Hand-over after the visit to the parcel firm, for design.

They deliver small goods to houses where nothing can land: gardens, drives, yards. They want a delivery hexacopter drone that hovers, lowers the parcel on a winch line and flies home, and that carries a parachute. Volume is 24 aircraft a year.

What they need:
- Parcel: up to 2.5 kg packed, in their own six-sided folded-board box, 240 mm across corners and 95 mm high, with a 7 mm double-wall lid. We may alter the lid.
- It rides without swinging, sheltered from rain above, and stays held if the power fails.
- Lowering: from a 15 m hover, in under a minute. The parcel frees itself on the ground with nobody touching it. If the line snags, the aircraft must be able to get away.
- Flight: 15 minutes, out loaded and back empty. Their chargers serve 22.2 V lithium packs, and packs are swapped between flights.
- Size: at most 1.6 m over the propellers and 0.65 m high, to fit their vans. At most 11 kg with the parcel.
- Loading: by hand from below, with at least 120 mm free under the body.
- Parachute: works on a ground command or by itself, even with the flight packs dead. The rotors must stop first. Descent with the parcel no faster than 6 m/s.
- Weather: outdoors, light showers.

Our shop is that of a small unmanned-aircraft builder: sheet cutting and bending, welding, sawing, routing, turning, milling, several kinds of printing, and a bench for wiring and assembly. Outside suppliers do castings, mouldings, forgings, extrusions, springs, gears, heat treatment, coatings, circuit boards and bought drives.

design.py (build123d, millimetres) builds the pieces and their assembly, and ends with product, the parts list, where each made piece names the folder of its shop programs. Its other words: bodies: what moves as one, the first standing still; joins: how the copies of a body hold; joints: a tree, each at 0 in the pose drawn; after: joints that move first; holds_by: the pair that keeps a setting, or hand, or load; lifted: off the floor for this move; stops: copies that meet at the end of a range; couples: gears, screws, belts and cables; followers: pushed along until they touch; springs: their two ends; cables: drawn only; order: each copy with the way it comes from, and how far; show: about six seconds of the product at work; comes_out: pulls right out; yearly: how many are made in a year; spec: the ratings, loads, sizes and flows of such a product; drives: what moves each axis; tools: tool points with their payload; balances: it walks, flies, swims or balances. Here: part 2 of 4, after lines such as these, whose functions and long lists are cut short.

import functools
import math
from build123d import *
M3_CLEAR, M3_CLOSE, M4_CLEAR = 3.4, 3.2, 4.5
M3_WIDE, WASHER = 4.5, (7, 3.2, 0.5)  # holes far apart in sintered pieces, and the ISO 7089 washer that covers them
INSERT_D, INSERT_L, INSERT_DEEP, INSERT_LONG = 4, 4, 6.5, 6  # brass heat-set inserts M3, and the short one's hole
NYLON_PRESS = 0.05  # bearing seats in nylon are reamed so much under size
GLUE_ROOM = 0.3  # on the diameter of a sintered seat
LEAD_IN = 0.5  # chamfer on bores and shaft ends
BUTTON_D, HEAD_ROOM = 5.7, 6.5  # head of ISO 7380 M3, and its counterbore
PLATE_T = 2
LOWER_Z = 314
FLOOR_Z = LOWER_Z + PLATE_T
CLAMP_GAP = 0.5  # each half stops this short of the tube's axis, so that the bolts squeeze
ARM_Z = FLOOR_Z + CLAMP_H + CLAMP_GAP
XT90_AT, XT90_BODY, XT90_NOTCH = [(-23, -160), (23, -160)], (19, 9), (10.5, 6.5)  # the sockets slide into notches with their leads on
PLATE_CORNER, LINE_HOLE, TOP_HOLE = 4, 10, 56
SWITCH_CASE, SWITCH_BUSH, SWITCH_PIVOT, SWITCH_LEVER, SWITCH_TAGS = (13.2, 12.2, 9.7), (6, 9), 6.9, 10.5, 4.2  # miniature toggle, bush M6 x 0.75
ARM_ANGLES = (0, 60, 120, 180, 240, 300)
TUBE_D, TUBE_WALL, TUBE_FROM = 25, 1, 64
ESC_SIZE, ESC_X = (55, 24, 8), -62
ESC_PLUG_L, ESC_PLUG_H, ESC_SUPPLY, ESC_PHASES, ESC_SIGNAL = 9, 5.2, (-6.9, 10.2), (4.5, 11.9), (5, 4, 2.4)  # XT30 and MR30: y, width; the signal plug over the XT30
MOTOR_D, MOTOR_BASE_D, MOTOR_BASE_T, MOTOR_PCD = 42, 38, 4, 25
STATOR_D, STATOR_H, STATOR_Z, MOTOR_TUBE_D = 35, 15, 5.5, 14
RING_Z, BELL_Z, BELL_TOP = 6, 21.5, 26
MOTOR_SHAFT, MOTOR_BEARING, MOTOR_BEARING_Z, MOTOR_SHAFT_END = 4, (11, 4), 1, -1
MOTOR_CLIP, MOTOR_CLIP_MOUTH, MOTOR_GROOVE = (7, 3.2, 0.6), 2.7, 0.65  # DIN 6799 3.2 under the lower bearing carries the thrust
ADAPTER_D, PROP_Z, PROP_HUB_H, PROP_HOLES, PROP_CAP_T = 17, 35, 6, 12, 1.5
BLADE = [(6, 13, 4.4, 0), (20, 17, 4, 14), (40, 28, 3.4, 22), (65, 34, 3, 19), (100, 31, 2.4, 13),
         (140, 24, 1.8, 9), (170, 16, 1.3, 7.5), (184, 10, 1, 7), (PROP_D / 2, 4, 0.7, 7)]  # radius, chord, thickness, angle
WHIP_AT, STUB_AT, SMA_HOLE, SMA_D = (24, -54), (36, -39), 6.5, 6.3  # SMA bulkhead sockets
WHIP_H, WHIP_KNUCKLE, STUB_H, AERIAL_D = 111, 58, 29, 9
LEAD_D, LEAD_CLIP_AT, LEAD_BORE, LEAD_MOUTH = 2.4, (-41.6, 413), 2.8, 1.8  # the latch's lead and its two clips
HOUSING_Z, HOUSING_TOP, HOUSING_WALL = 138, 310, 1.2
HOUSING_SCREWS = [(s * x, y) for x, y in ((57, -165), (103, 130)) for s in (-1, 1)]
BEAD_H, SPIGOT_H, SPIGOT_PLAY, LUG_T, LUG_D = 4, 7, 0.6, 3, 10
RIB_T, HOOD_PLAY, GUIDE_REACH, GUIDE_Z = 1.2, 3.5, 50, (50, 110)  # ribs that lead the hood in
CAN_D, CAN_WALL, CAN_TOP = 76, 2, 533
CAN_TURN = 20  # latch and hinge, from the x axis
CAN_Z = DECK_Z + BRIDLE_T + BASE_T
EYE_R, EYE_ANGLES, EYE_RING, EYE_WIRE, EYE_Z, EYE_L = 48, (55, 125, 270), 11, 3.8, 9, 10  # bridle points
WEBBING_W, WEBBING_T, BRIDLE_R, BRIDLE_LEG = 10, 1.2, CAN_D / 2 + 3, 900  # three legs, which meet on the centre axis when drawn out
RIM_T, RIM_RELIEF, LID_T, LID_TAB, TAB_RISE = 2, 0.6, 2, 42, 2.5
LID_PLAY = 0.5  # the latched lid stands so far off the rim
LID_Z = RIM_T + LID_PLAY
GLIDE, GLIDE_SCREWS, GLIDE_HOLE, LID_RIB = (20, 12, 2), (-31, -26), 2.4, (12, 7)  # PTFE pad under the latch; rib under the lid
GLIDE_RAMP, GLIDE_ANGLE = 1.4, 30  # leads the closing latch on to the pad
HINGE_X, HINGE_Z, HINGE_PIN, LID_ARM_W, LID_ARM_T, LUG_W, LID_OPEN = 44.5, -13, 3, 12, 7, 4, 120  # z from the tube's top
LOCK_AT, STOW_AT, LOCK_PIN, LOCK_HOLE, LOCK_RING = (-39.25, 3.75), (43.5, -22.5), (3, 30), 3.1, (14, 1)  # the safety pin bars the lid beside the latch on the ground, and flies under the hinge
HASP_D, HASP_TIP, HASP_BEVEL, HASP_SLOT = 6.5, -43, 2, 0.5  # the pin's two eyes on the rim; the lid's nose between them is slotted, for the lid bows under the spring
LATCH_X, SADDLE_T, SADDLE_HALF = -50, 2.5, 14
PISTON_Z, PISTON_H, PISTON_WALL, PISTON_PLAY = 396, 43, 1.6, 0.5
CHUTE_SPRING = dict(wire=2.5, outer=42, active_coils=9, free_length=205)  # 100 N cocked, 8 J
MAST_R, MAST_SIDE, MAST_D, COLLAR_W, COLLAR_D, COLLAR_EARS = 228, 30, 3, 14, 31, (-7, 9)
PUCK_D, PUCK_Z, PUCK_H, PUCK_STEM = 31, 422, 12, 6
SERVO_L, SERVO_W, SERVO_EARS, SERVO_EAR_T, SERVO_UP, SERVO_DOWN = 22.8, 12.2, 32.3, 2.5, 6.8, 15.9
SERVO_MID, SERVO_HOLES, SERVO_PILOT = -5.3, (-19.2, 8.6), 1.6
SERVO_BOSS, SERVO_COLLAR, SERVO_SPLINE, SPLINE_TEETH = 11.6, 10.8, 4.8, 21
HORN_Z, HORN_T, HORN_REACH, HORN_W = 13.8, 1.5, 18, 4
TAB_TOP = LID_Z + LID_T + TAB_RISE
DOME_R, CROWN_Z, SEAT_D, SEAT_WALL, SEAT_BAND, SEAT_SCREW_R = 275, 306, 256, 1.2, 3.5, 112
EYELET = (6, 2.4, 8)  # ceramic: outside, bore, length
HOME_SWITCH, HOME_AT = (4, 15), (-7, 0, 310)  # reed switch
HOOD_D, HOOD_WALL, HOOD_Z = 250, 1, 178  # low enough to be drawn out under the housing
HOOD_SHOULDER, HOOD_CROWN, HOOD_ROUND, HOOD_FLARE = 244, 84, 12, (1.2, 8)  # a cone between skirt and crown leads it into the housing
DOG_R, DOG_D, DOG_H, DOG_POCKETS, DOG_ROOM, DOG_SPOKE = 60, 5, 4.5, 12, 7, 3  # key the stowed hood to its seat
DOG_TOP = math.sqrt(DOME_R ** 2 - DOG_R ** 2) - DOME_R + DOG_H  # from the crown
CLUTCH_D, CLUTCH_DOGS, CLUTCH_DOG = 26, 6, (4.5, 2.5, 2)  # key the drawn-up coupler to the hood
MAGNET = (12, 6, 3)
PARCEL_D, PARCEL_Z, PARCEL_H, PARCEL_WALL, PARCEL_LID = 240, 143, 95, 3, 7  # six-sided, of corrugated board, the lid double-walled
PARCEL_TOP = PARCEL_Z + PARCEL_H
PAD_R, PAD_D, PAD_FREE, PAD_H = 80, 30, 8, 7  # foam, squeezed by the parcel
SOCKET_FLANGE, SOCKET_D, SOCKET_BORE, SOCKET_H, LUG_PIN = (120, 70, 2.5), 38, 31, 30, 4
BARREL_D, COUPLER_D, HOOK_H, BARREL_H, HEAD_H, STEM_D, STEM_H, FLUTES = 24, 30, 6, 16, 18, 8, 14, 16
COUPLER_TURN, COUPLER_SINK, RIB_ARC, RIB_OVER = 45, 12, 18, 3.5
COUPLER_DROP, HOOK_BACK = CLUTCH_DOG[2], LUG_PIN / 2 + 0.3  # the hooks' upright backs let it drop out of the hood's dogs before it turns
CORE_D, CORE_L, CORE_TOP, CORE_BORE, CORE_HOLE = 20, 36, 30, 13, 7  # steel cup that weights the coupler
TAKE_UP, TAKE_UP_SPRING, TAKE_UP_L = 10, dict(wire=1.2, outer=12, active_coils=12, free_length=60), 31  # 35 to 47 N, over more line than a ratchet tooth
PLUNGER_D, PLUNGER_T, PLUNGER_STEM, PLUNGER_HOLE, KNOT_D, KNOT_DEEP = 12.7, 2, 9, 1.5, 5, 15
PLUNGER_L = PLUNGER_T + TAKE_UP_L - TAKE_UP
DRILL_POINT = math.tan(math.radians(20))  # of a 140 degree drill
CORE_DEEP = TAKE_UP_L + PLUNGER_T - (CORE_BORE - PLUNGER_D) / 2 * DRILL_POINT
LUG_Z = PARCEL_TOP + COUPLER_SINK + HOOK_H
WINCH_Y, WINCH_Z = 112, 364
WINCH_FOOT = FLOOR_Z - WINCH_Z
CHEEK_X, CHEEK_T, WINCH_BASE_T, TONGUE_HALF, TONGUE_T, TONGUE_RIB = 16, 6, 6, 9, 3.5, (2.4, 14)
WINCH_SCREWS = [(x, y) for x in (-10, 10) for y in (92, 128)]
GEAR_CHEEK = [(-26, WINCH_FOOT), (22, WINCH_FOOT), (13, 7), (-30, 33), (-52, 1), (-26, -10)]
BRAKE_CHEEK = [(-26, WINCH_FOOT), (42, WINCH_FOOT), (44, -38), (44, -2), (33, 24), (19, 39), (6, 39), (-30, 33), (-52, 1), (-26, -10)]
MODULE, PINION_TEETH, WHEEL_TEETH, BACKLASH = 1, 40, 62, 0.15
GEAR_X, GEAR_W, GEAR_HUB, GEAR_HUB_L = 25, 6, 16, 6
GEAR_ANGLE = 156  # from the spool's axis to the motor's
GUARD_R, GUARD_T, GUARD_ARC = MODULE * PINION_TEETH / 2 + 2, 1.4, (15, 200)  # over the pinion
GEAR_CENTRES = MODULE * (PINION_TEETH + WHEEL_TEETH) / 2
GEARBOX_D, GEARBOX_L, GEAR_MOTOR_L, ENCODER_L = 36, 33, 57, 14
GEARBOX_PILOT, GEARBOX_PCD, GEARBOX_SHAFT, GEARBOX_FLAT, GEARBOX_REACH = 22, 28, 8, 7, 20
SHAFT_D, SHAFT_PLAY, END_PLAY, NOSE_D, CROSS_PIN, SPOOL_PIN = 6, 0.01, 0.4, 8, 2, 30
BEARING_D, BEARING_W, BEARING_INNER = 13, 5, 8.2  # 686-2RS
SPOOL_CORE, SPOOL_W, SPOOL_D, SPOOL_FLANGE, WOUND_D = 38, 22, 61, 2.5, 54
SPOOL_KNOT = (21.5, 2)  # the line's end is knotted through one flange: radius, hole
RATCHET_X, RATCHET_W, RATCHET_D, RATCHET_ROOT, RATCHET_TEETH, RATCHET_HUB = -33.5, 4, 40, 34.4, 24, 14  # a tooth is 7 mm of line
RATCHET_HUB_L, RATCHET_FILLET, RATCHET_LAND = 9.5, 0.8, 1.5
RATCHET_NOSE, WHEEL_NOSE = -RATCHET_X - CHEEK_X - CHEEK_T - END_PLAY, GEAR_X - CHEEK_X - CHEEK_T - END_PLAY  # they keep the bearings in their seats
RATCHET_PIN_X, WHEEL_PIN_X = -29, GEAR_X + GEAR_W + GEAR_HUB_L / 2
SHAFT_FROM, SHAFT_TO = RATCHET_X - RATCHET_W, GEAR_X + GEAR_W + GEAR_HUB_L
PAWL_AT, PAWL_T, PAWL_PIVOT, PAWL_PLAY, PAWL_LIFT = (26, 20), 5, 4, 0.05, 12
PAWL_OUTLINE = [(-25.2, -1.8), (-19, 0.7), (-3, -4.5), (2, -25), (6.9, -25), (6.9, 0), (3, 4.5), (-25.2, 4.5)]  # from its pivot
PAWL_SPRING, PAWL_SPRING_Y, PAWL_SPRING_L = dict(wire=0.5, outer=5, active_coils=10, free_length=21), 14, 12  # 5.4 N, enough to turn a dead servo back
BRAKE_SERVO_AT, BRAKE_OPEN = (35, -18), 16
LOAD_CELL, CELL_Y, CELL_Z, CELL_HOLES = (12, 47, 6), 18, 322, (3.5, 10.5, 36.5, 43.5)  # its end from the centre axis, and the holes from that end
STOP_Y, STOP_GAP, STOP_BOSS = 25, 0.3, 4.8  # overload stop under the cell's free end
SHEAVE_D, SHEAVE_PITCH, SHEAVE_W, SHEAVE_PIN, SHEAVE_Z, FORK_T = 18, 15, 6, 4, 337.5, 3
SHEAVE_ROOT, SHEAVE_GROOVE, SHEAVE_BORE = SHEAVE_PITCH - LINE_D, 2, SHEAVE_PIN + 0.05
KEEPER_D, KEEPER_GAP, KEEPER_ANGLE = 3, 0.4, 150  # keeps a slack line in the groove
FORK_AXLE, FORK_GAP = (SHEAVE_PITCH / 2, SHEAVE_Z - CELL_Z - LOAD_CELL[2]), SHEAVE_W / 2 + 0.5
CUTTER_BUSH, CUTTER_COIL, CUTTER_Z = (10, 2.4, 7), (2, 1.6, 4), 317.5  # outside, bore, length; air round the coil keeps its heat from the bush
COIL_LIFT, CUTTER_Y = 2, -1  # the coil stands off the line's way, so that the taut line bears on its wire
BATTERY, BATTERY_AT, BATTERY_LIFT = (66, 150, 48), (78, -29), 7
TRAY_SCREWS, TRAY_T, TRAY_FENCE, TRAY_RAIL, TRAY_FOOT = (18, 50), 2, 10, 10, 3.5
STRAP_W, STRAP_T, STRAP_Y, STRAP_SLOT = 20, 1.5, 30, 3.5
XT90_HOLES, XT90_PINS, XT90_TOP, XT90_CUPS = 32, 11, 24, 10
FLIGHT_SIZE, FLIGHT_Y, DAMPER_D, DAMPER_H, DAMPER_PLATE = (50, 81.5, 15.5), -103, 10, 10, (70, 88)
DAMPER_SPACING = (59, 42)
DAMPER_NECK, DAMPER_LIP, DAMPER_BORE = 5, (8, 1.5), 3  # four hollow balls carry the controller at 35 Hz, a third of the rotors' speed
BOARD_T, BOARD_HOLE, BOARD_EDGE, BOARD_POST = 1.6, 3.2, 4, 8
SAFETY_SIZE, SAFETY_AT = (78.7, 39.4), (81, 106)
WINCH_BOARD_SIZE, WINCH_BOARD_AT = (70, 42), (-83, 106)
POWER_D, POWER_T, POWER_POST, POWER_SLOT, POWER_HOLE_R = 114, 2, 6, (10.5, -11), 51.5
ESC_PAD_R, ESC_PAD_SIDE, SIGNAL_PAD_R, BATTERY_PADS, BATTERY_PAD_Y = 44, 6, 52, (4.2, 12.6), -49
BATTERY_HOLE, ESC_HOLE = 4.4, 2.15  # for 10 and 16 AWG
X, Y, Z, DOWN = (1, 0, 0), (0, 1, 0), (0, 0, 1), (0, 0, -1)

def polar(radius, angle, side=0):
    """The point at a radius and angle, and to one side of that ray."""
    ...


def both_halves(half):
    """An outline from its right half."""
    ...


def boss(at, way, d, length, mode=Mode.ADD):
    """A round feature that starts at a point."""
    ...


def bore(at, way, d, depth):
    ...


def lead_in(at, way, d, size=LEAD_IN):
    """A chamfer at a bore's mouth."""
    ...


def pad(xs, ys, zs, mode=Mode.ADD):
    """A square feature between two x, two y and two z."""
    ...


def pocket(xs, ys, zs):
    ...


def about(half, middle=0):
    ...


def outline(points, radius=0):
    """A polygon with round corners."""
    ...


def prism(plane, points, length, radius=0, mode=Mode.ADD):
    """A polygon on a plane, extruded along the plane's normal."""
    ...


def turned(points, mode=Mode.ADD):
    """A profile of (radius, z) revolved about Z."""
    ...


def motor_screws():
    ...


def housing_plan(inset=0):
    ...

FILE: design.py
def tab_outline():
    return outline([(x - LID_TAB, s * GLIDE[1] / 2) for x, s in ((0, -1), (GLIDE[0], -1), (GLIDE[0], 1), (0, 1))], 3)


def make_canister_lid():
    """z = 0 on the tube's top. Its arm reaches down to the hinge; the latch lies on its tab, and the safety pin passes through the nose under it."""
    top, back, front, reach = LID_Z + LID_T, HINGE_X + 4, CAN_D / 2 + SADDLE_T + 0.5, CAN_D / 2 - CAN_WALL - 2
    (lock_x, lock_z), heel = LOCK_AT, 2 - reach
    nose = [(HASP_TIP, TAB_TOP), (HASP_TIP, LID_PLAY + HASP_BEVEL), (HASP_TIP + HASP_BEVEL, LID_PLAY), (heel, LID_PLAY), (heel, TAB_TOP)]
    with BuildPart() as lid:
        boss((0, 0, LID_Z), Z, CAN_D, LID_T)
        for angle in EYE_ANGLES:  # roofed ways for the bridle's legs
            with Locations(Rot(0, 0, angle - CAN_TURN) * Pos(CAN_D / 2 - 6, 0, LID_Z)):
                Box(11, WEBBING_W + 4, LID_T + 1, align=(Align.CENTER, Align.CENTER, Align.MIN))
                pocket((-4, 7), about(WEBBING_W / 2 + 0.5), (0, WEBBING_T + 0.3))
        pocket((-CAN_D, lock_x + HASP_D / 2 + LID_PLAY), about(SADDLE_HALF), (LID_Z, top))  # clears the rim's eyes
        extrude(Pos(0, 0, LID_Z) * tab_outline(), amount=TAB_TOP - LID_Z)
        prism(Plane.XZ.offset(-GLIDE[1] / 2), nose, GLIDE[1])
        prism(Plane.XZ.offset(-LID_RIB[0] / 2), [(-reach, LID_Z), (2 - reach, LID_Z - LID_RIB[1]), (reach - 13, LID_Z - LID_RIB[1]), (reach - 5, LID_Z)], LID_RIB[0])
        prism(Plane.XZ.offset(-LID_ARM_W / 2), [(2, top), (front, top), (front, HINGE_Z), (back - 0.5, HINGE_Z), (back, HINGE_Z + 1),
                                                (back, top + LID_ARM_T), (6, top + LID_ARM_T)], LID_ARM_W)
        boss((HINGE_X, -LID_ARM_W / 2, HINGE_Z), Y, 2 * (HINGE_X - front), LID_ARM_W)
        bore((HINGE_X, -LID_ARM_W / 2, HINGE_Z), Y, HINGE_PIN + 0.4, LID_ARM_W)
        with BuildSketch(Plane.XZ):
            SlotCenterPoint((lock_x - HASP_SLOT / 2, lock_z), LOCK_AT, LOCK_PIN[0] + 0.4)
        extrude(amount=GLIDE[1], both=True, mode=Mode.SUBTRACT)
        chamfer(lid.edges(Select.LAST).filter_by(Plane.XZ), LEAD_IN)
        for x in GLIDE_SCREWS:
            bore((x, 0, TAB_TOP), DOWN, SERVO_PILOT, 8)
    return lid.part


def make_glide_pad():
    """The latch slides off it under the spring's load, and back on up its ramp."""
    (length, width, thick), run = GLIDE, GLIDE_RAMP / math.tan(math.radians(GLIDE_ANGLE))
    with BuildPart() as glide:
        extrude(tab_outline(), amount=thick)
        prism(Plane.YZ.offset(-LID_TAB), [(width / 2 - run, thick), (width / 2, thick - GLIDE_RAMP), (width / 2, thick)], length, mode=Mode.SUBTRACT)
        with Locations(*[(x, 0) for x in GLIDE_SCREWS]):
            Hole(GLIDE_HOLE / 2)
    return glide.part


def make_safety_pin():
    """A detent pin with its ring; it lies along Y through both lugs."""
    (d, length), (ring, wire), lug = LOCK_PIN, LOCK_RING, LID_ARM_W / 2 + 0.3 + LUG_W
    head = lug + 2 - length
    with BuildPart() as pin:
        boss((0, head, 0), Y, d, length)
        chamfer(pin.edges().filter_by(GeomType.CIRCLE), 0.3)
        with Locations((0, lug + 0.7, d / 2 - 0.35)):
            Sphere(0.75)
        with Locations(Pos(0, head + 2, (ring - wire) / 2) * Rot(90, 0, 0)):
            Torus((ring - wire) / 2, wire / 2)
    return pin.part


def make_piston():
    """A cup that carries the canopy out of the tube and stays tied to its crown; the spring bears round the spigot under it."""
    radius, guide = CAN_D / 2 - CAN_WALL - PISTON_PLAY, CHUTE_SPRING["outer"] / 2 - CHUTE_SPRING["wire"] - 1
    with BuildPart() as piston:
        turned([(0, 0), (guide - PISTON_WALL, 0), (guide - PISTON_WALL, -5), (guide - 0.5, -5), (guide, 0), (radius - 0.6, 0), (radius, 0.6),
                (radius, PISTON_H), (radius - PISTON_WALL, PISTON_H), (radius - PISTON_WALL, 2), (0, 2)])
        with GridLocations(10, 0, 2, 1):
            Hole(1.5)  # for the crown's loop
    return piston.part


def make_canopy():
    """The canopy as packed, with its lines and the rest of the bridle inside it."""
    cup, top = CAN_D / 2 - CAN_WALL - PISTON_PLAY - PISTON_WALL, CAN_TOP + LID_Z - PISTON_Z - 2
    with BuildPart() as canopy:
        turned([(0, 0), (cup - 2, 0), (cup - 0.1, 2), (cup - 0.1, top - 3), (cup - 3, top), (0, top)])
        pocket(about(cup), about(LID_RIB[0] / 2 + 0.5), (top - LID_RIB[1] - 0.5, top))  # where the lid's rib lies in it
    return canopy.part


def make_mast_collar():
    """A slit collar on the arm, which lies along X; its upper ear holds the mast."""
    with BuildPart() as collar:
        boss((-COLLAR_W / 2, 0, 0), X, COLLAR_D, COLLAR_W)
        pad(about(COLLAR_W / 2), (0, MAST_SIDE - 5), COLLAR_EARS)
        pad(about(4), (0, MAST_SIDE), (CLAMP_GAP, COLLAR_EARS[1]))
        boss((0, MAST_SIDE, CLAMP_GAP), Z, 9, 18)
        pocket(about(COLLAR_W / 2), (0, MAST_SIDE), about(CLAMP_GAP))
        bore((-COLLAR_W / 2, 0, 0), X, TUBE_D, COLLAR_W)
        for s in (-1, 1):
            lead_in((s * COLLAR_W / 2, 0, 0), (-s, 0, 0), TUBE_D)
        bore((0, MAST_SIDE - 10, 0), Z, M3_CLEAR, COLLAR_EARS[1])
        bore((0, MAST_SIDE - 10, 0), DOWN, INSERT_D, -COLLAR_EARS[0])
        bore((0, MAST_SIDE, 3), Z, MAST_D + GLUE_ROOM, 18)
    return collar.part


# ---------------------------------------------------------------- bought: drives and aerials

def make_motor_base():
    outer, width = MOTOR_BEARING
    with BuildPart() as base:
        with BuildSketch():
            Circle(MOTOR_BASE_D / 2)
            with PolarLocations(MOTOR_BASE_D / 2 - 1, 4):
                Circle(6, mode=Mode.SUBTRACT)
        extrude(amount=MOTOR_BASE_T)
        boss((0, 0, 0), Z, MOTOR_TUBE_D, STATOR_Z + STATOR_H)
        Hole(outer / 2 - 1)
        bore((0, 0, 0), Z, outer, width + MOTOR_BEARING_Z)
        bore((0, 0, STATOR_Z + STATOR_H), DOWN, outer, width)
        with Locations(*motor_screws()):
            Hole(3 / 2)
    return base.part


def make_motor_bearing():
    with BuildPart() as bearing:
        boss((0, 0, 0), Z, *MOTOR_BEARING)
        Hole(MOTOR_SHAFT / 2 + 0.03)
    return bearing.part


def make_motor_stator():
    with BuildPart() as stator:
        boss((0, 0, STATOR_Z), Z, STATOR_D, STATOR_H)
        boss((0, 0, STATOR_Z - 1), Z, STATOR_D - 3, STATOR_H + 2)  # the coils stand out above and below
        Hole(MOTOR_TUBE_D / 2)
        with PolarLocations(STATOR_D / 2 - 2, 12, 15):
            Box(12, 1.4, 2 * BELL_TOP, mode=Mode.SUBTRACT)
    return stator.part


def make_motor_ring():
    """The steel ring with its fourteen magnets."""
    with BuildPart() as ring:
        boss((0, 0, RING_Z), Z, MOTOR_D, BELL_Z - RING_Z)
        Hole(STATOR_D / 2 + 0.3)
        with PolarLocations(STATOR_D / 2 + 1, 14):
            Box(2.4, 1.5, 2 * BELL_TOP, mode=Mode.SUBTRACT)
    return ring.part


def make_motor_bell():
    shaft, groove, groove_z = MOTOR_SHAFT / 2, MOTOR_CLIP[1] / 2, MOTOR_BEARING_Z - MOTOR_GROOVE
    with BuildPart() as bell:
        turned([(0, MOTOR_SHAFT_END), (shaft, MOTOR_SHAFT_END), (shaft, groove_z), (groove, groove_z), (groove, MOTOR_BEARING_Z), (shaft, MOTOR_BEARING_Z),
                (shaft, STATOR_Z + STATOR_H), (3, STATOR_Z + STATOR_H), (3, BELL_Z + 1.5), (STATOR_D / 2, BELL_Z + 1),
                (STATOR_D / 2 + 1, BELL_Z), (MOTOR_D / 2, BELL_Z), (MOTOR_D / 2, BELL_Z + 1.5), (ADAPTER_D / 2 + 2, BELL_TOP), (0, BELL_TOP)])
        with PolarLocations(14.5, 6):
            Hole(3)
    return bell.part


def make_motor_circlip():
    outer, inner, thick = MOTOR_CLIP
    with BuildPart() as clip:
        with BuildSketch():
            Circle(outer / 2)
            Circle(inner / 2, mode=Mode.SUBTRACT)
            Rectangle(outer, MOTOR_CLIP_MOUTH, align=(Align.MIN, Align.CENTER), mode=Mode.SUBTRACT)
        extrude(amount=thick)
    return clip.part


def make_motor_adapter():
    with BuildPart() as adapter:
        boss((0, 0, BELL_TOP), Z, ADAPTER_D, PROP_Z - BELL_TOP)
        boss((0, 0, PROP_Z), Z, MOTOR_SHAFT, PROP_HUB_H - 1)
        chamfer(adapter.edges().group_by(Axis.Z)[-1], 0.4)
        for s in (-1, 1):
            bore((s * PROP_HOLES / 2, 0, PROP_Z), DOWN, 3, 7)
    return adapter.part


def blade_section(radius, chord, thick, angle, hand):
    """A cambered aerofoil whose leading edge is the higher one."""
    spot = lambda along, up: (radius, *(v * k + o for v, k, o in zip(polar(chord * (0.35 - along), angle, thick * up), (hand, 1), (0, PROP_HUB_H / 2))))
    back = Edge.make_spline([spot(*p) for p in ((0, 0), (0.08, 0.42), (0.3, 0.62), (0.65, 0.42), (1, 0))])
    face = Edge.make_spline([spot(*p) for p in ((1, 0), (0.65, -0.2), (0.3, -0.38), (0.08, -0.3), (0, 0))])
    return Face(Wire([back, face]))


def make_propeller(hand=1):
    """hand 1 turns anticlockwise seen from above, -1 clockwise."""
    with BuildPart() as blade:
        loft([blade_section(*row, hand) for row in BLADE])
    with BuildPart() as propeller:
        boss((0, 0, 0), Z, ADAPTER_D + 3, PROP_HUB_H)
        with PolarLocations(0, 2):
            add(blade.part)
        Hole(MOTOR_SHAFT / 2 + 0.02)
        with GridLocations(PROP_HOLES, 0, 2, 1):
            Hole(M3_CLOSE / 2)
    return propeller.part


def make_propeller_cap():
    with BuildPart() as cap:
        boss((0, 0, 0), Z, ADAPTER_D + 2, PROP_CAP_T)
        with GridLocations(PROP_HOLES, 0, 2, 1):
            Hole(M3_CLOSE / 2)
    return cap.part


def make_servo_case(length=SERVO_L, width=SERVO_W, ears=SERVO_EARS, down=SERVO_DOWN, middle=SERVO_MID, holes=SERVO_HOLES, hole=2.1):
    with BuildPart() as case:
        pad(about(length / 2, middle), about(width / 2), (-down, SERVO_UP))
        pad(about(ears / 2, middle), about(width / 2), (0, SERVO_EAR_T))
        fillet(case.edges().filter_by(Axis.Z), 0.6)
        boss((0, 0, 0), Z, SERVO_BOSS, SERVO_COLLAR)
        boss((-6.6, 0, 0), Z, 5.6, SERVO_COLLAR)
        bore((0, 0, SERVO_COLLAR), DOWN, SERVO_SPLINE + 0.1, 4)
        for x in holes:
            bore((x, 0, 0), Z, hole, SERVO_EAR_T)
    return case.part


def splines():
    return [polar(SERVO_SPLINE / 2 - 0.35 * (k % 2), k * 180 / SPLINE_TEETH) for k in range(2 * SPLINE_TEETH)]


def make_servo_output():
    with BuildPart() as output:
        boss((0, 0, SERVO_COLLAR), DOWN, SERVO_SPLINE, 4)
        prism(Plane.XY.offset(SERVO_COLLAR), splines(), HORN_Z - SERVO_COLLAR)
        bore((0, 0, HORN_Z), DOWN, 2, 4)
    return output.part


def make_servo_horn(reach=HORN_REACH, width=HORN_W, thick=HORN_T):
    """It points along Y."""
    with BuildPart() as horn:
        boss((0, 0, SERVO_COLLAR + 0.5), Z, 7.2, HORN_Z + thick - SERVO_COLLAR - 0.5)
        with BuildSketch(Plane.XY.offset(HORN_Z)):
            SlotCenterPoint((0, (reach - width / 2) / 2), (0, 0), width)
        extrude(amount=thick)
        prism(Plane.XY, splines(), HORN_Z, mode=Mode.SUBTRACT)
        Hole(1.1)
    return horn.part


def make_aerial(height, knuckle):
    """A rubber aerial on its SMA bulkhead socket; z = 0 on the shelf."""
    with BuildPart() as aerial:
        turned([(0, -12), (SMA_D / 2, -12), (SMA_D / 2, 0), (AERIAL_D / 2, 0), (AERIAL_D / 2, 8), (3.4, 10), (3, knuckle), (2.1, knuckle + 4), (1.8, height - 1), (1, height), (0, height)])
    return aerial.part


def make_panel_nut(d):
    with BuildPart() as nut:
        with BuildSketch():
            RegularPolygon(4, 6, major_radius=False)
            Circle(d / 2, mode=Mode.SUBTRACT)
        extrude(amount=2)
    return nut.part


def make_mast():
    with BuildPart() as mast:
        boss((0, 0, 0), Z, MAST_D, PUCK_Z + 2 - ARM_Z - 3)
    return mast.part


def make_puck():
    with BuildPart() as puck:
        boss((0, 0, 0), Z, PUCK_D, PUCK_H)
        fillet(puck.edges().group_by(Axis.Z)[-1], 4)
        turned([(0, 0), (PUCK_D / 2 - 1, 0), (5, -2), (3.5, -PUCK_STEM), (0, -PUCK_STEM)])
        bore((0, 0, 2), DOWN, MAST_D + 0.1, PUCK_STEM + 2)
    return puck.part


# ---------------------------------------------------------------- seat, hood and coupler

def seat_screws():
    return [polar(SEAT_SCREW_R, angle) for angle in (30, 150, 210, 330)]


def dome(grow, radius, foot, top=0):
    """The body under the seat's sphere, grown by a wall; z = top at the sphere's crown."""
    ball = DOME_R + grow
    height = lambda r: top - DOME_R + math.sqrt(ball ** 2 - r ** 2)
    with BuildPart(mode=Mode.PRIVATE) as body:
        with BuildSketch(Plane.XZ):
            with BuildLine():
                Polyline((0, height(0)), (0, foot), (radius, foot), (radius, height(radius)))
                ThreePointArc((radius, height(radius)), (radius / 2, height(radius / 2)), (0, height(0)))
            make_face()
        revolve(axis=Axis.Z)
    return body.part


def make_seat():
    """The bowl that the hood is drawn against, and the rim that the housing fits on; z = 0 under the lower plate."""
    crown, band, pockets = CROWN_Z - LOWER_Z, HOUSING_TOP - LOWER_Z, CROWN_Z - LOWER_Z + DOG_TOP + 0.7
    spigot, edge = band - SPIGOT_H, crown - DOME_R + math.sqrt(DOME_R ** 2 - (SEAT_D / 2) ** 2) - 1
    with BuildPart() as seat:
        extrude(housing_plan(HOUSING_WALL + SPIGOT_PLAY), amount=spigot)
        chamfer(seat.edges().group_by(Axis.Z)[0], LEAD_IN)
        extrude(housing_plan(), amount=band)
        extrude(housing_plan(SEAT_BAND), amount=spigot, mode=Mode.SUBTRACT)
        with BuildPart():  # webs and screw lugs, trimmed to the rim
            for angle in range(30, 360, 60):
                prism(Plane.XZ.rotated((0, 0, angle)).offset(-RIB_T / 2),
                      [(0, 0), (0, edge), (SEAT_D / 2 - 1, edge), (SEAT_D / 2 - 1, spigot + 1), (DOME_R, spigot + 1), (DOME_R, 0)], RIB_T)
            for x, y in HOUSING_SCREWS:
                pad((x - math.copysign(4.5, x), 1.3 * x), (y - math.copysign(4.5, y), 1.3 * y), (spigot, 0))
            extrude(housing_plan(SEAT_BAND - 1), amount=edge, mode=Mode.INTERSECT)
        add(dome(SEAT_WALL, SEAT_D / 2, edge, crown))
        boss((0, 0, 0), DOWN, 16, -crown + 1)
        x, y, z = HOME_AT
        pad((x - HOME_SWITCH[1], x), about(3.5), (crown - 2, z + 3.4 - LOWER_Z))
        for spot in seat_screws():
            boss((*spot, 0), DOWN, WASHER[0] + 5, -edge)
            bore((*spot, 0), DOWN, M3_WIDE, -edge)
            bore((*spot, band), DOWN, WASHER[0] + 2, -edge)
        turned([(DOG_R + s * (DOG_ROOM + SEAT_WALL), z) for s, z in ((-1, edge), (1, edge), (1, pockets + SEAT_WALL), (-1, pockets + SEAT_WALL))])
        with BuildSketch(Plane.XY.offset(pockets)):  # for the hood's dogs
            Circle(DOG_R + DOG_ROOM)
            Circle(DOG_R - DOG_ROOM, mode=Mode.SUBTRACT)
            with PolarLocations(DOG_R, DOG_POCKETS):
                Rectangle(3 * DOG_ROOM, DOG_SPOKE, mode=Mode.SUBTRACT)
        extrude(amount=edge, mode=Mode.SUBTRACT)
        add(dome(0, SEAT_D / 2 + 0.1, 2 * edge, crown), mode=Mode.SUBTRACT)
        bore((0, 0, 0), DOWN, EYELET[0] + GLUE_ROOM, EYELET[2] + 1)
        bore((x, y, z - LOWER_Z), (-1, 0, 0), HOME_SWITCH[0] + GLUE_ROOM, HOME_SWITCH[1])
        for spot in HOUSING_SCREWS:
            bore((*spot, spigot), Z, INSERT_D, INSERT_DEEP)
        for spot in WINCH_SCREWS:  # the key reaches the winch's screws through these
            bore((*spot, 0), DOWN, HEAD_ROOM + 1, -edge)
    return seat.part


def hood_body(inset=0):
    """Crown, cone and flared skirt, set in by a wall; z = 0 at the crown."""
    mouth, skirt, (flare, rise) = HOOD_Z - CROWN_Z, HOOD_D / 2, HOOD_FLARE
    crown = HOOD_CROWN, math.sqrt(DOME_R ** 2 - HOOD_CROWN ** 2) - DOME_R
    half = [crown, (skirt, HOOD_SHOULDER - CROWN_Z), (skirt, mouth + rise), (skirt + 2 * flare, mouth - rise)]
    with BuildPart(mode=Mode.PRIVATE) as body:
        with BuildSketch(Plane.XZ) as section:
            with BuildLine():
                Polyline(*both_halves(half))
                ThreePointArc(crown, (0, 0), (-crown[0], crown[1]))
            make_face()
            fillet([v for v in section.vertices() if v.Y > mouth + 2 * rise], HOOD_ROUND)
            if inset:
                offset(amount=-inset, kind=Kind.INTERSECTION)
            Rectangle(HOOD_D, -2 * mouth, align=(Align.MIN, Align.CENTER), mode=Mode.INTERSECT)
        revolve(axis=Axis.Z)
    return body.part


def clutch_dogs(z, start=0):
    length, width, height = CLUTCH_DOG
    with Locations((0, 0, z + height / 2)), PolarLocations((CLUTCH_D - length) / 2 - 0.25, CLUTCH_DOGS, start):
        Box(length, width, height)


def make_hood():
    """Rides on the line over the parcel; z = 0 at its crown. Stowed, it holds the coupler still, so that a parcel is pushed up and twisted on."""
    head, posts = LUG_Z + BARREL_H + HEAD_H - CROWN_Z, PARCEL_TOP + PAD_H - CROWN_Z
    skin, middle, room = (hood_body(k * HOOD_WALL / 2) for k in range(3))
    with BuildPart() as inside:
        boss((0, 0, head + CLUTCH_DOG[2]), Z, CLUTCH_D, -head)
        clutch_dogs(head, 180 / CLUTCH_DOGS)
        for angle in (90, 210, 330):
            boss((*polar(PAD_R, angle), posts), Z, PAD_D, 1.5)
            for turn in (0, 90):
                with Locations(Pos(*polar(PAD_R, angle), posts / 2) * Rot(0, 0, angle + turn)):
                    Box(PAD_D - 6, HOOD_WALL, -posts)
        add(middle, mode=Mode.INTERSECT)
    with BuildPart() as hood:
        add(skin)
        with Locations((0, 0, DOG_TOP)), PolarLocations(DOG_R, 3, 180 / DOG_POCKETS):
            Cone(DOG_D / 2, 0.5, DOG_D / 2, align=(Align.CENTER, Align.CENTER, Align.MAX))
            boss((0, 0, -DOG_D / 2), DOWN, DOG_D, DOG_H)
        add(room, mode=Mode.SUBTRACT)
        add(inside.part)
        bore((0, 0, 0), DOWN, MAGNET[0] + GLUE_ROOM, MAGNET[2] + 0.5)
        bore((0, 0, head), Z, STEM_D + 0.5, STEM_H - 3)
        lead_in((0, 0, head + CLUTCH_DOG[2]), Z, STEM_D + 0.5, 1.5)
        Hole(2)
    return hood.part


def make_parcel_pad():
    """As cut; the parcel squeezes it to PAD_H."""
    with BuildPart() as foam:
        boss((0, 0, 0), Z, PAD_D, PAD_FREE)
    return foam.part


def make_coupler():
    """z = 0 at the lugs that its three hooks carry. Unloaded, it drops free of the hood and sinks on, and its ribs turn the hooks clear."""
    twist, rib = COUPLER_TURN / (COUPLER_SINK - COUPLER_DROP), HOOK_H + BARREL_H + 0.5 - COUPLER_DROP
    first, inner, outer = twist * (-HOOK_H - RIB_OVER), BARREL_D / 2 - 1, COUPLER_D / 2
    with BuildSketch(Plane.XY.offset(COUPLER_DROP - HOOK_H)) as section:
        Polygon((0, 0), polar(COUPLER_D, first - RIB_ARC), polar(COUPLER_D, first), align=None)
        Circle(outer - 0.2, mode=Mode.INTERSECT)
        Circle(inner, mode=Mode.SUBTRACT)
    with BuildPart() as prong:
        prism(Plane.YZ.offset(7), [(-10.2, -HOOK_H), (4.2, -HOOK_H), (4.2, 0), (3.6, 0), (1, -LUG_PIN / 2),
                                   (-HOOK_BACK, -LUG_PIN / 2), (-HOOK_BACK, COUPLER_DROP + RIB_OVER), (-10.2, -3.6)], outer)
        boss((0, 0, -HOOK_H), Z, COUPLER_D, HOOK_H + BARREL_H, Mode.INTERSECT)
        add(Solid.extrude_linear_with_rotation(section.sketch.face(), (0, 0, 0), (0, 0, rib), twist * rib))
    with BuildPart() as coupler:
        boss((0, 0, -HOOK_H), Z, BARREL_D, HOOK_H + BARREL_H)
        with BuildSketch(Plane.XY.offset(BARREL_H)):
            Circle(outer - 1.4)
            with PolarLocations(outer - 3, FLUTES):
                Circle(3)
        extrude(amount=HEAD_H)
        boss((0, 0, BARREL_H + HEAD_H), Z, STEM_D, STEM_H - 3.2)
        chamfer(coupler.edges().group_by(Axis.Z)[-1], 0.8)
        clutch_dogs(BARREL_H + HEAD_H)
        with PolarLocations(0, 3):
            add(prong.part)
        bore((0, 0, -HOOK_H), Z, CORE_D + GLUE_ROOM, HOOK_H + CORE_TOP)
        Hole(1)
    return coupler.part


def make_coupler_weight():
    """Sinks the coupler against a slack line, and houses the take-up; z = 0 at its foot."""
    floor = CORE_L - CORE_DEEP
    with BuildPart() as weight:
        turned([(CORE_HOLE / 2, 0), (CORE_D / 2, 0), (CORE_D / 2, CORE_L), (CORE_BORE / 2, CORE_L), (CORE_BORE / 2, floor),
                (CORE_HOLE / 2, floor - (CORE_BORE - CORE_HOLE) / 2 * DRILL_POINT)])
    return weight.part


def make_plunger():
    """The line's knot lies in it. Its spring keeps the hood on the seat when the spool runs back to a tooth; z = 0 at its foot."""
    with BuildPart() as plunger:
        turned([(KNOT_D / 2, 0), (PLUNGER_D / 2, 0), (PLUNGER_D / 2, PLUNGER_T), (PLUNGER_STEM / 2, PLUNGER_T), (PLUNGER_STEM / 2, PLUNGER_L), (PLUNGER_HOLE / 2, PLUNGER_L),
                (PLUNGER_HOLE / 2, KNOT_DEEP + (KNOT_D - PLUNGER_HOLE) / 2 * DRILL_POINT), (KNOT_D / 2, KNOT_DEEP)])
        lead_in((0, 0, PLUNGER_L), DOWN, PLUNGER_HOLE)
    return plunger.part


def make_parcel_socket():
    """Stands up through the parcel's lid, which lies on its flange; z = 0 on top of the lid."""
    length, width, thick = SOCKET_FLANGE
    with BuildPart() as socket:
        with BuildSketch(Plane.XY.offset(-PARCEL_LID)):
            SlotOverall(length, width)
        extrude(amount=-thick)
        boss((0, 0, -PARCEL_LID), Z, SOCKET_D, PARCEL_LID + SOCKET_H)
        bore((0, 0, 0), Z, SOCKET_BORE, SOCKET_H)
        lead_in((0, 0, SOCKET_H), DOWN, SOCKET_BORE, 2.5)
        for angle in (0, 120, 240):
            boss((*polar(BARREL_D / 2 + 0.5, angle), LUG_Z - PARCEL_TOP), (*polar(1, angle), 0), LUG_PIN, (SOCKET_BORE - BARREL_D) / 2 + 0.5)
        Hole(CORE_D / 2 + 0.5)
    return socket.part


def parcel_plan(inset=0):
    return [polar(PARCEL_D / 2 - inset / math.cos(math.radians(30)), angle) for angle in range(0, 360, 60)]


def make_parcel():
    """The box of folded board."""
    with BuildPart() as parcel:
        prism(Plane.XY, parcel_plan(), PARCEL_H)
        prism(Plane.XY.offset(PARCEL_WALL), parcel_plan(PARCEL_WALL), PARCEL_H, mode=Mode.SUBTRACT)
    return parcel.part


def make_parcel_lid():
    with BuildPart() as lid:
        prism(Plane.XY, parcel_plan(PARCEL_WALL), PARCEL_LID)
        Hole(SOCKET_D / 2 + 0.5)
    return lid.part


# ---------------------------------------------------------------- winch

MOTOR_AT = polar(GEAR_CENTRES, GEAR_ANGLE)
PAWL_X = RATCHET_X + 0.5  # the face that the pawl's shoulder screw seats on


def gearbox_screws():
    return [(MOTOR_AT[0] + y, MOTOR_AT[1] + z) for y, z in (polar(GEARBOX_PCD / 2, angle) for angle in (45, 135, 225, 315))]

GUARD_CLIP = (MOTOR_AT[0], MOTOR_AT[1] + GUARD_R + GUARD_T + LEAD_BORE / 2 + 0.2)


def make_winch_frame():
    """Two cheeks on a base, and a tongue that reaches forward with the load cell and the cutter."""
    outer, base, centre, left = CHEEK_X + CHEEK_T, WINCH_FOOT + WINCH_BASE_T, -WINCH_Y, (-1, 0, 0)
    spring_top = PAWL_AT[1] + PAWL_OUTLINE[-1][1] + PAWL_SPRING_L
    spring_x, (servo_y, servo_z) = PAWL_X - 0.5 - PAWL_T / 2, BRAKE_SERVO_AT
    with BuildPart() as guard:
        boss((CHEEK_X, *MOTOR_AT), X, 2 * (GUARD_R + GUARD_T), GEAR_X + GEAR_W + 0.5 - CHEEK_X)
        bore((outer, *MOTOR_AT), X, 2 * GUARD_R, GEAR_X)
        fan = [polar(2 * GUARD_R, angle) for angle in (GUARD_ARC[0], 75, 140, GUARD_ARC[1])]
        prism(Plane.YZ.shift_origin((0, *MOTOR_AT)), [(0, 0), *fan], 2 * GEAR_X, mode=Mode.INTERSECT)
        pad((CHEEK_X, outer), about(LEAD_BORE, GUARD_CLIP[0]), about(LEAD_BORE - 0.5, GUARD_CLIP[1]))
        bore((CHEEK_X, *GUARD_CLIP), X, LEAD_BORE, CHEEK_T)
        pocket((CHEEK_X, outer), about(LEAD_MOUTH / 2, GUARD_CLIP[0]), (GUARD_CLIP[1], GUARD_CLIP[1] + LEAD_BORE))
    with BuildPart() as frame:
        add(guard.part)
        for x, cheek in ((CHEEK_X, GEAR_CHEEK), (-outer, BRAKE_CHEEK)):
            prism(Plane.YZ.offset(x), cheek, CHEEK_T, 1)
            boss((x, *MOTOR_AT), X, GEARBOX_D + 6, CHEEK_T)
        bore((-outer, -4, -26), X, 20, 2 * outer)
        pad(about(CHEEK_X), (-25, 20), (WINCH_FOOT, base))
        pad(about(TONGUE_HALF), (centre, -25), (WINCH_FOOT, WINCH_FOOT + TONGUE_T))
        pad(about(TONGUE_HALF), (centre + CELL_Y + CELL_HOLES[2] - 3.5, -25), (WINCH_FOOT, CELL_Z - WINCH_Z))
        for s in (-1, 1):
            pad((s * (TONGUE_HALF - TONGUE_RIB[0]), s * TONGUE_HALF), (centre + CELL_Y + CELL_HOLES[2] - 2, -23.5), (WINCH_FOOT, WINCH_FOOT + TONGUE_RIB[1]))
        boss((0, centre, WINCH_FOOT), Z, 2 * TONGUE_HALF, CUTTER_Z + CUTTER_BUSH[2] - 1 - FLOOR_Z)
        boss((0, centre + STOP_Y, WINCH_FOOT), Z, 2 * INSERT_D + 1, STOP_BOSS)
        bore((0, centre + STOP_Y, WINCH_FOOT), Z, INSERT_D, STOP_BOSS)
        bore((0, centre + CUTTER_Y, CUTTER_Z - WINCH_Z), Z, CUTTER_BUSH[0] + GLUE_ROOM, CUTTER_BUSH[2])
        bore((0, centre, WINCH_FOOT), Z, 4, TONGUE_T)
        for y in CELL_HOLES[2:]:
            bore((0, centre + CELL_Y + y, WINCH_FOOT), Z, M3_CLEAR, WINCH_BASE_T)
            bore((0, centre + CELL_Y + y, WINCH_FOOT), Z, HEAD_ROOM, 2)
        for x, y in WINCH_SCREWS:
            bore((x, y - WINCH_Y, WINCH_FOOT), Z, INSERT_D, WINCH_BASE_T)
        bore((-outer, 0, 0), X, BEARING_D - 2, 2 * outer)
        for s in (-1, 1):
            bore((s * outer, 0, 0), (-s, 0, 0), BEARING_D - NYLON_PRESS, BEARING_W)
            lead_in((s * outer, 0, 0), (-s, 0, 0), BEARING_D - NYLON_PRESS)
        bore((-outer, *MOTOR_AT), X, GEARBOX_D + 0.6, CHEEK_T)
        bore((CHEEK_X, *MOTOR_AT), X, GEARBOX_PILOT + 0.3, CHEEK_T)
        for spot in gearbox_screws():
            bore((CHEEK_X, *spot), X, M3_CLEAR, CHEEK_T)
        boss((-outer, *PAWL_AT), left, 11, -outer - PAWL_X)
        bore((PAWL_X, *PAWL_AT), X, INSERT_D, 9)
        pad((spring_x - 4.5, -outer), about(4.5, PAWL_SPRING_Y), (spring_top - 5, spring_top + 2))
        bore((spring_x, PAWL_SPRING_Y, spring_top), DOWN, PAWL_SPRING["outer"] + 0.6, 5)
        pocket((-outer, -CHEEK_X), about(SERVO_W / 2 + 0.25, servo_y), about(SERVO_L / 2 + 0.25, servo_z + SERVO_MID))
        for z in SERVO_HOLES:
            bore((-outer, servo_y, servo_z + z), X, SERVO_PILOT, CHEEK_T)
    return frame.part


def make_spool():
    """Turned about Z."""
    core, rim, flange = SPOOL_CORE / 2, SPOOL_D / 2, SPOOL_W / 2 + SPOOL_FLANGE
    half = [(core, SPOOL_W / 2), (rim, SPOOL_W / 2), (rim, flange), (SHAFT_D / 2, flange)]
    with BuildPart() as spool:
        turned([*half, *((r, -z) for r, z in reversed(half))])
        lead_in((0, 0, flange), DOWN, SHAFT_D)
        bore((-core, 0, 0), X, CROSS_PIN, SPOOL_CORE)
        bore((0, SPOOL_KNOT[0], -flange), Z, SPOOL_KNOT[1], SPOOL_FLANGE)
    return spool.part


def make_wound_line():
    with BuildPart() as line:
        Cylinder(WOUND_D / 2, SPOOL_W)
        Hole(SPOOL_CORE / 2)
    return line.part


def make_spool_shaft():
    """Turned about Z, which lies along the winch's X."""
    with BuildPart() as shaft:
        boss((0, 0, SHAFT_FROM), Z, SHAFT_D - SHAFT_PLAY, SHAFT_TO - SHAFT_FROM)
        chamfer(shaft.edges().filter_by(GeomType.CIRCLE), LEAD_IN)
        for z in (RATCHET_PIN_X, 0, WHEEL_PIN_X):
            bore((-SHAFT_D, 0, z), X, CROSS_PIN, 2 * SHAFT_D)
    return shaft.part


def gear_outline(teeth):
    """Involute teeth of 20 degrees, one of them on X."""
    pitch = MODULE * teeth / 2
    base, root, tip = pitch * math.cos(math.radians(20)), pitch - 1.25 * MODULE, pitch + MODULE
    pressure = lambda r: math.acos(min(base / r, 1))
    involute = lambda r: math.tan(pressure(r)) - pressure(r)
    half = lambda r: math.degrees((math.pi * MODULE / 2 - BACKLASH) / (2 * pitch) + involute(pitch) - involute(r))
    with BuildSketch(mode=Mode.PRIVATE) as gear:
        with BuildLine():
            for k in range(teeth):
                middle, step = k * 360 / teeth, 360 / teeth
                rise, fall = ([polar(r, middle + s * half(r)) for r in (root, pitch, tip)] for s in (-1, 1))
                ThreePointArc(*rise)
                Line(rise[2], fall[2])
                ThreePointArc(*fall)
                Line(fall[0], polar(root, middle + step - half(root)))
        make_face()
    return gear.sketch


def make_pinion():
    with BuildPart() as pinion:
        extrude(gear_outline(PINION_TEETH), amount=GEAR_W)
        boss((0, 0, GEAR_W), Z, GEAR_HUB, GEAR_HUB_L)
        Hole(GEARBOX_SHAFT / 2)
        lead_in((0, 0, 0), Z, GEARBOX_SHAFT)
        bore((0, 0, GEAR_W + GEAR_HUB_L / 2), X, 3, GEAR_HUB)  # M3, for the set screw on the shaft's flat
    return pinion.part


def make_wheel():
    with BuildPart() as wheel:
        extrude(gear_outline(WHEEL_TEETH), amount=GEAR_W)
        boss((0, 0, GEAR_W), Z, GEAR_HUB, GEAR_HUB_L)
        boss((0, 0, 0), DOWN, NOSE_D, WHEEL_NOSE)
        Hole(SHAFT_D / 2)
        bore((-GEAR_HUB, 0, WHEEL_PIN_X - GEAR_X), X, CROSS_PIN, 2 * GEAR_HUB)
    return wheel.part


def ratchet_outline():
    """Each tooth's steep face looks toward the way that the spool pays out."""
    step = 360 / RATCHET_TEETH
    corners = [polar(d / 2, 90 + k * step + turn) for k in range(RATCHET_TEETH) for d, turn in ((RATCHET_ROOT, 0), (RATCHET_D, 0), (RATCHET_D, RATCHET_LAND))]
    with BuildSketch(mode=Mode.PRIVATE) as teeth:
        Polygon(*corners, align=None)
        fillet([v for v in teeth.vertices() if math.hypot(v.X, v.Y) < RATCHET_ROOT / 2 + 1], RATCHET_FILLET)
    return teeth.sketch


def make_ratchet():
    """z = 0 where its teeth meet its hub."""
    with BuildPart() as ratchet:
        extrude(ratchet_outline(), amount=RATCHET_W, dir=DOWN)
        boss((0, 0, 0), Z, RATCHET_HUB, RATCHET_HUB_L)
        boss((0, 0, 0), Z, NOSE_D, RATCHET_NOSE)
        roots = [(RATCHET_HUB / 2, 0), (NOSE_D / 2, RATCHET_HUB_L)]
        fillet([edge for edge in ratchet.edges().filter_by(GeomType.CIRCLE) if (round(edge.radius, 3), round(edge.arc_center.Z, 3)) in roots], RATCHET_FILLET)
        Hole(SHAFT_D / 2)
        bore((-RATCHET_HUB, 0, RATCHET_PIN_X - RATCHET_X), X, CROSS_PIN, 2 * RATCHET_HUB)
    return ratchet.part


def pawl_outline():
    with BuildSketch(mode=Mode.PRIVATE) as pawl:
        Polygon(*PAWL_OUTLINE, align=None)
        corner = lambda k: pawl.vertices().sort_by_distance((*PAWL_OUTLINE[k], 0))[0]
        for k, radius in enumerate((0.3, 4, 4, 1, 1, 4, 4, 1)):
            fillet(corner(k), radius)
    return pawl.sketch


def make_pawl():
    """Its nose drops into the ratchet; the servo pushes its tail to lift it."""
    with BuildPart() as pawl:
        extrude(pawl_outline(), amount=PAWL_T, dir=Z)
        Hole((PAWL_PIVOT + PAWL_PLAY) / 2)
    return pawl.part


def make_fork():
    """Carries the sheave on the load cell's free end; y from the centre axis, z = 0 on the cell."""
    axle, gap, end = FORK_AXLE, FORK_GAP, CELL_Y + CELL_HOLES[1] + 4
    y, z = (a + b for a, b in zip(axle, polar((SHEAVE_D + KEEPER_D) / 2 + KEEPER_GAP, KEEPER_ANGLE)))
    with BuildPart() as fork:
        pad(about(gap + FORK_T), (CELL_Y - 0.5, end), (0, FORK_T))
        for x in (gap, -gap - FORK_T):
            prism(Plane.YZ.offset(x), [(axle[0] - 5, 0), (end, 0), (end, FORK_T + 1), (axle[0] + 3, z + 2), (y - 2, z + 2), (y - 2, z - 2)], FORK_T, 1.5)
        boss((-gap, y, z), X, KEEPER_D, 2 * gap)
        bore((0, *axle), X, SHEAVE_PIN, SHEAVE_D)
        bore((-SHEAVE_D, *axle), X, 3, SHEAVE_D)
        for y in CELL_HOLES[:2]:
            bore((0, CELL_Y + y, 0), Z, M3_CLEAR, FORK_T)
    return fork.part


def make_sheave():
    half = [(SHEAVE_ROOT / 2, SHEAVE_GROOVE / 2), (SHEAVE_D / 2, SHEAVE_GROOVE / 2), (SHEAVE_D / 2, SHEAVE_W / 2), (SHEAVE_BORE / 2, SHEAVE_W / 2)]
    with BuildPart() as sheave:
        turned([*half, *((r, -z) for r, z in reversed(half))])
    return sheave.part


def make_spring(outer, wire, length):
    """A coil spring as fitted."""
    with BuildPart() as spring:
        boss((0, 0, 0), Z, outer, length)
        Hole(outer / 2 - wire)
    return spring.part


def make_pawl_spring():
    return make_spring(PAWL_SPRING["outer"], PAWL_SPRING["wire"], PAWL_SPRING_L)


def make_take_up_spring():
    return make_spring(TAKE_UP_SPRING["outer"], TAKE_UP_SPRING["wire"], TAKE_UP_L)


def make_chute_spring():
    return make_spring(CHUTE_SPRING["outer"], CHUTE_SPRING["wire"], PISTON_Z - CAN_Z)


def make_gearbox():
    """z = 0 on its front face."""
    with BuildPart() as gearbox:
        boss((0, 0, 0), DOWN, GEARBOX_D, GEARBOX_L)
        chamfer(gearbox.edges().filter_by(GeomType.CIRCLE), 0.4)
        boss((0, 0, 0), Z, GEARBOX_PILOT, 2.5)
        bore((0, 0, 2.5), DOWN, GEARBOX_SHAFT + 0.2, 9.5)
        for angle in (45, 135, 225, 315):
            bore((*polar(GEARBOX_PCD / 2, angle), 0), DOWN, 3, 7)
    return gearbox.part


def make_gear_motor():
    end = -GEARBOX_L - GEAR_MOTOR_L
    with BuildPart() as motor:
        boss((0, 0, end), Z, GEARBOX_D - 0.2, GEAR_MOTOR_L)
        fillet(motor.edges().group_by(Axis.Z)[0], 1)
        boss((0, 0, end), DOWN, GEARBOX_D - 4, ENCODER_L)  # the encoder under its cap
        pad(about(7.5), (-9.5, -4.5), (end - ENCODER_L - 4.5, end - ENCODER_L))  # six-way plug
    return motor.part


def make_gearbox_shaft():
    with BuildPart() as shaft:
        boss((0, 0, -7), Z, GEARBOX_SHAFT, GEARBOX_REACH + 7)
        chamfer(shaft.edges().group_by(Axis.Z)[-1], 0.4)
        pocket((GEARBOX_FLAT - GEARBOX_SHAFT / 2, GEARBOX_SHAFT), about(GEARBOX_SHAFT), (5, GEARBOX_REACH))
    return shaft.part


def make_load_cell():
    width, length, height = LOAD_CELL
    with BuildPart() as cell:
        pad(about(width / 2), (0, length), (0, height))
        with BuildSketch(Plane.YZ):
            with Locations((length / 2, height / 2)):
                SlotOverall(14, height - 3)
        extrude(amount=width, both=True, mode=Mode.SUBTRACT)
        for y in CELL_HOLES:
            bore((0, y, 0), Z, 3, height)
    return cell.part


def make_cutter_coil():
    """The coil, and its two tails that lie on the bush."""
    (outer, inner, length), rim = CUTTER_COIL, CUTTER_BUSH[2] - COIL_LIFT
    with BuildPart() as coil:
        boss((0, 0, 0), Z, outer, length)
        for s in (-1, 1):
            pad(about(0.25), (s * inner / 2, s * outer / 2), (length, rim + 0.3))
            pad((-CUTTER_BUSH[0] / 2, 0.25), (s * inner / 2, s * (outer / 2 + 0.7)), (rim, rim + 0.3))
        Hole(inner / 2)
    return coil.part


# ---------------------------------------------------------------- batteries, boards and avionics

def tray_screws():
    return [(side * BATTERY_AT[0] + s * TRAY_SCREWS[0], BATTERY_AT[1] + t * TRAY_SCREWS[1]) for side in (-1, 1) for s in (-1, 1) for t in (-1, 1)]


def socket_screws():
    return [(x + s * XT90_HOLES / 2, y) for x, y in XT90_AT for s in (-1, 1)]


def standoffs(at, size):
    return [(at[0] + s * (size[0] / 2 - BOARD_EDGE), at[1] + t * (size[1] / 2 - BOARD_EDGE)) for s in (-1, 1) for t in (-1, 1)]


def power_holes():
    return [polar(POWER_HOLE_R, angle) for angle in (30, 150, 210, 330)]


def make_battery_tray():
    """An open frame on four feet, with a fence round each end of the pack."""
    half_w, half_l, floor = BATTERY[0] / 2 + 0.4, BATTERY[1] / 2 + 0.4, (BATTERY_LIFT - TRAY_T, BATTERY_LIFT)
    with BuildPart() as tray:
        for t in (-1, 1):
            end = (t * (TRAY_SCREWS[1] - TRAY_RAIL / 2), t * (half_l + 1.4))
            pad(about(half_w + 1.4), end, (floor[0], floor[1] + TRAY_FENCE))
            pocket(about(half_w), (end[0], t * half_l), (floor[1], floor[1] + TRAY_FENCE))
            pocket(about(half_w - 2), (t * (TRAY_SCREWS[1] + TRAY_RAIL / 2), t * (half_l - 4)), floor)
        for s in (-1, 1):
            pad(about(TRAY_RAIL / 2, s * TRAY_SCREWS[0]), about(half_l), floor)
            for t in (-1, 1):
                boss((s * TRAY_SCREWS[0], t * TRAY_SCREWS[1], 0), Z, TRAY_RAIL - 0.6, BATTERY_LIFT)
                bore((s * TRAY_SCREWS[0], t * TRAY_SCREWS[1], 0), Z, M3_CLEAR, BATTERY_LIFT)
                bore((s * TRAY_SCREWS[0], t * TRAY_SCREWS[1], TRAY_FOOT), Z, HEAD_ROOM, BATTERY_LIFT)
    return tray.part


def make_damper_plate():
    with BuildPart() as plate:
        with BuildSketch():
            RectangleRounded(*DAMPER_PLATE, 6)
            RectangleRounded(DAMPER_PLATE[0] - 40, DAMPER_PLATE[1] - 30, PLATE_CORNER, mode=Mode.SUBTRACT)
        extrude(amount=PLATE_T)
        with GridLocations(*DAMPER_SPACING, 2, 2):
            Hole(DAMPER_NECK / 2)
    return plate.part


def make_board(size):
    with BuildPart() as board:
        with BuildSketch():
            RectangleRounded(*size, 2)
        extrude(amount=BOARD_T)
        with Locations(*standoffs((0, 0), size)):
            Hole(BOARD_HOLE / 2)
    return board.part


def make_safety_board():
    return make_board(SAFETY_SIZE)


def make_winch_board():
    return make_board(WINCH_BOARD_SIZE)


def make_power_board():
    """A ring round the line's way, open to the rear for the winch's tongue."""
    with BuildPart() as board:
        with BuildSketch():
            Circle(POWER_D / 2)
            with Locations((0, POWER_SLOT[1])):
                SlotOverall(POWER_D, 2 * POWER_SLOT[0], rotation=90, align=(Align.MIN, Align.CENTER), mode=Mode.SUBTRACT)
        extrude(amount=POWER_T)
        with Locations(*power_holes()):
            Hole(BOARD_HOLE / 2)
        with Locations(*[(s * x, BATTERY_PAD_Y) for x in BATTERY_PADS for s in (-1, 1)]):
            Hole(BATTERY_HOLE / 2)
        with Locations(*[polar(ESC_PAD_R, angle, s * ESC_PAD_SIDE) for angle in ARM_ANGLES for s in (-1, 1)]):
            Hole(ESC_HOLE / 2)
    return board.part


def make_module(size, radius=1):
    """A bought pack or unit in its case."""
    with BuildPart() as module:
        pad(about(size[0] / 2), about(size[1] / 2), (0, size[2]))
        fillet(module.edges().filter_by(Axis.Z), radius)
    return module.part


def make_speed_controller():
    """With its three keyed plugs, which face the motor."""
    end, (length, width, height) = ESC_SIZE[0] / 2, ESC_SIGNAL
    with BuildPart() as controller:
        add(make_module(ESC_SIZE))
        for y, across in (ESC_SUPPLY, ESC_PHASES):
            pad((end - 1, end + ESC_PLUG_L), about(across / 2, y), (0.2, 0.2 + ESC_PLUG_H))
        pad((end, end + length), about(width / 2, ESC_SUPPLY[0]), (ESC_SIZE[2] - height, ESC_SIZE[2]))
    return controller.part


def make_sensor(size, lenses):
    """Hangs under z = 0 and looks down."""
    with BuildPart() as sensor:
        add(Pos(0, 0, -size[2]) * make_module(size, 2))
        for x, d in lenses:
            boss((x, 0, -size[2]), DOWN, d, 5)
    return sensor.part


def make_strap(width, height, under):
    """Drawn tight round a pack and what it stands on."""
    with BuildPart() as strap:
        pad(about(width / 2 + STRAP_T), about(STRAP_W / 2), (-under - STRAP_T, height + STRAP_T))
        fillet(strap.edges().filter_by(Axis.Y), STRAP_T)
        pocket(about(width / 2), about(STRAP_W / 2), (-under, height))
    return strap.part


def make_battery_socket():
    """XT90 panel socket; z = 0 on the plate."""
    with BuildPart() as socket:
        with BuildSketch():
            SlotOverall(XT90_HOLES + 9, 13)
        extrude(amount=3)
        pad(about(11.5), about(6), (3, 14))
        pocket(about(10.1), about(4.6), (3, 14))
        pad(about(XT90_BODY[0] / 2), about(XT90_BODY[1] / 2), (-4, 0))
        for s in (-1, 1):
            boss((s * XT90_PINS / 2, 0, 0), DOWN, 6, XT90_CUPS)
            bore((s * XT90_HOLES / 2, 0, 0), Z, M3_CLOSE, 3)
    return socket.part


def make_battery_plug():
    with BuildPart() as plug:
        pad(about(10.11), about(4.61), (3, 14))
        pad(about(11), about(5.5), (14, XT90_TOP))
    return plug.part


def make_damper():
    """A hollow ball with a neck and a lip at each end; z = 0 on the plate under it."""
    (lip, thick), middle = DAMPER_LIP, DAMPER_H / 2
    half = [(0, -PLATE_T - thick), (DAMPER_NECK / 2, -PLATE_T - thick), (lip / 2, -PLATE_T - 0.5), (lip / 2, -PLATE_T), (DAMPER_NECK / 2, -PLATE_T),
            (DAMPER_NECK / 2, 0), (lip / 2, 0), (lip / 2, 1), (DAMPER_NECK / 2, 1)]
    with BuildPart() as damper:
        turned([*half, *((r, DAMPER_H - z) for r, z in reversed(half))])
        with Locations((0, 0, middle)):
            Sphere(DAMPER_D / 2)
            Sphere(DAMPER_D / 2 - 0.8, mode=Mode.SUBTRACT)
        Hole(DAMPER_BORE / 2)
    return damper.part


def make_switch():
    """z = 0 on the panel's back; the bush stands through it."""
    (length, width, depth), (d, reach) = SWITCH_CASE, SWITCH_BUSH
    with BuildPart() as switch:
        pad(about(length / 2), about(width / 2), (-depth, 0))
        boss((0, 0, 0), Z, d, reach)
        chamfer(switch.edges().group_by(Axis.Z)[-1], 0.4)
        bore((0, 0, reach), DOWN, 4.4, 4.5)
        with Locations((0, 0, -depth - SWITCH_TAGS / 2)), GridLocations(4.7, 4.8, 3, 2):
            Box(0.8, 2, SWITCH_TAGS)
    return switch.part


def make_switch_lever():
    """z = 0 at its pivot."""
    reach = SWITCH_BUSH[1] - SWITCH_PIVOT + SWITCH_LEVER
    with BuildPart() as lever:
        Cone(1, 1.5, reach, align=(Align.CENTER, Align.CENTER, Align.MIN))
        fillet(lever.edges().group_by(Axis.Z)[-1], 1)
        Sphere(2.15)
    return lever.part


# ---------------------------------------------------------------- standard parts

def make_sleeve(outer, inner, length, way=Z):
    """Inserts, standoffs, bushes, rings and pins."""
    with BuildPart() as sleeve:
        boss((0, 0, 0), way, outer, length)
        if inner:
            Hole(inner / 2)
    return sleeve.part


def hex_socket(z, across, depth):
    prism(Plane.XY.offset(z - depth), [polar(across / math.sqrt(3), angle) for angle in range(0, 360, 60)], depth, mode=Mode.SUBTRACT)


def make_button_screw(length):
    """ISO 7380, M3."""
    with BuildPart() as screw:
        turned([(0, -length), (1.15, -length), (1.5, 0.35 - length), (1.5, 0), (BUTTON_D / 2, 0), (BUTTON_D / 2, 0.3), (2.3, 1.1), (1.4, 1.65), (0, 1.65)])
        hex_socket(1.65, 2, 1)
    return screw.part
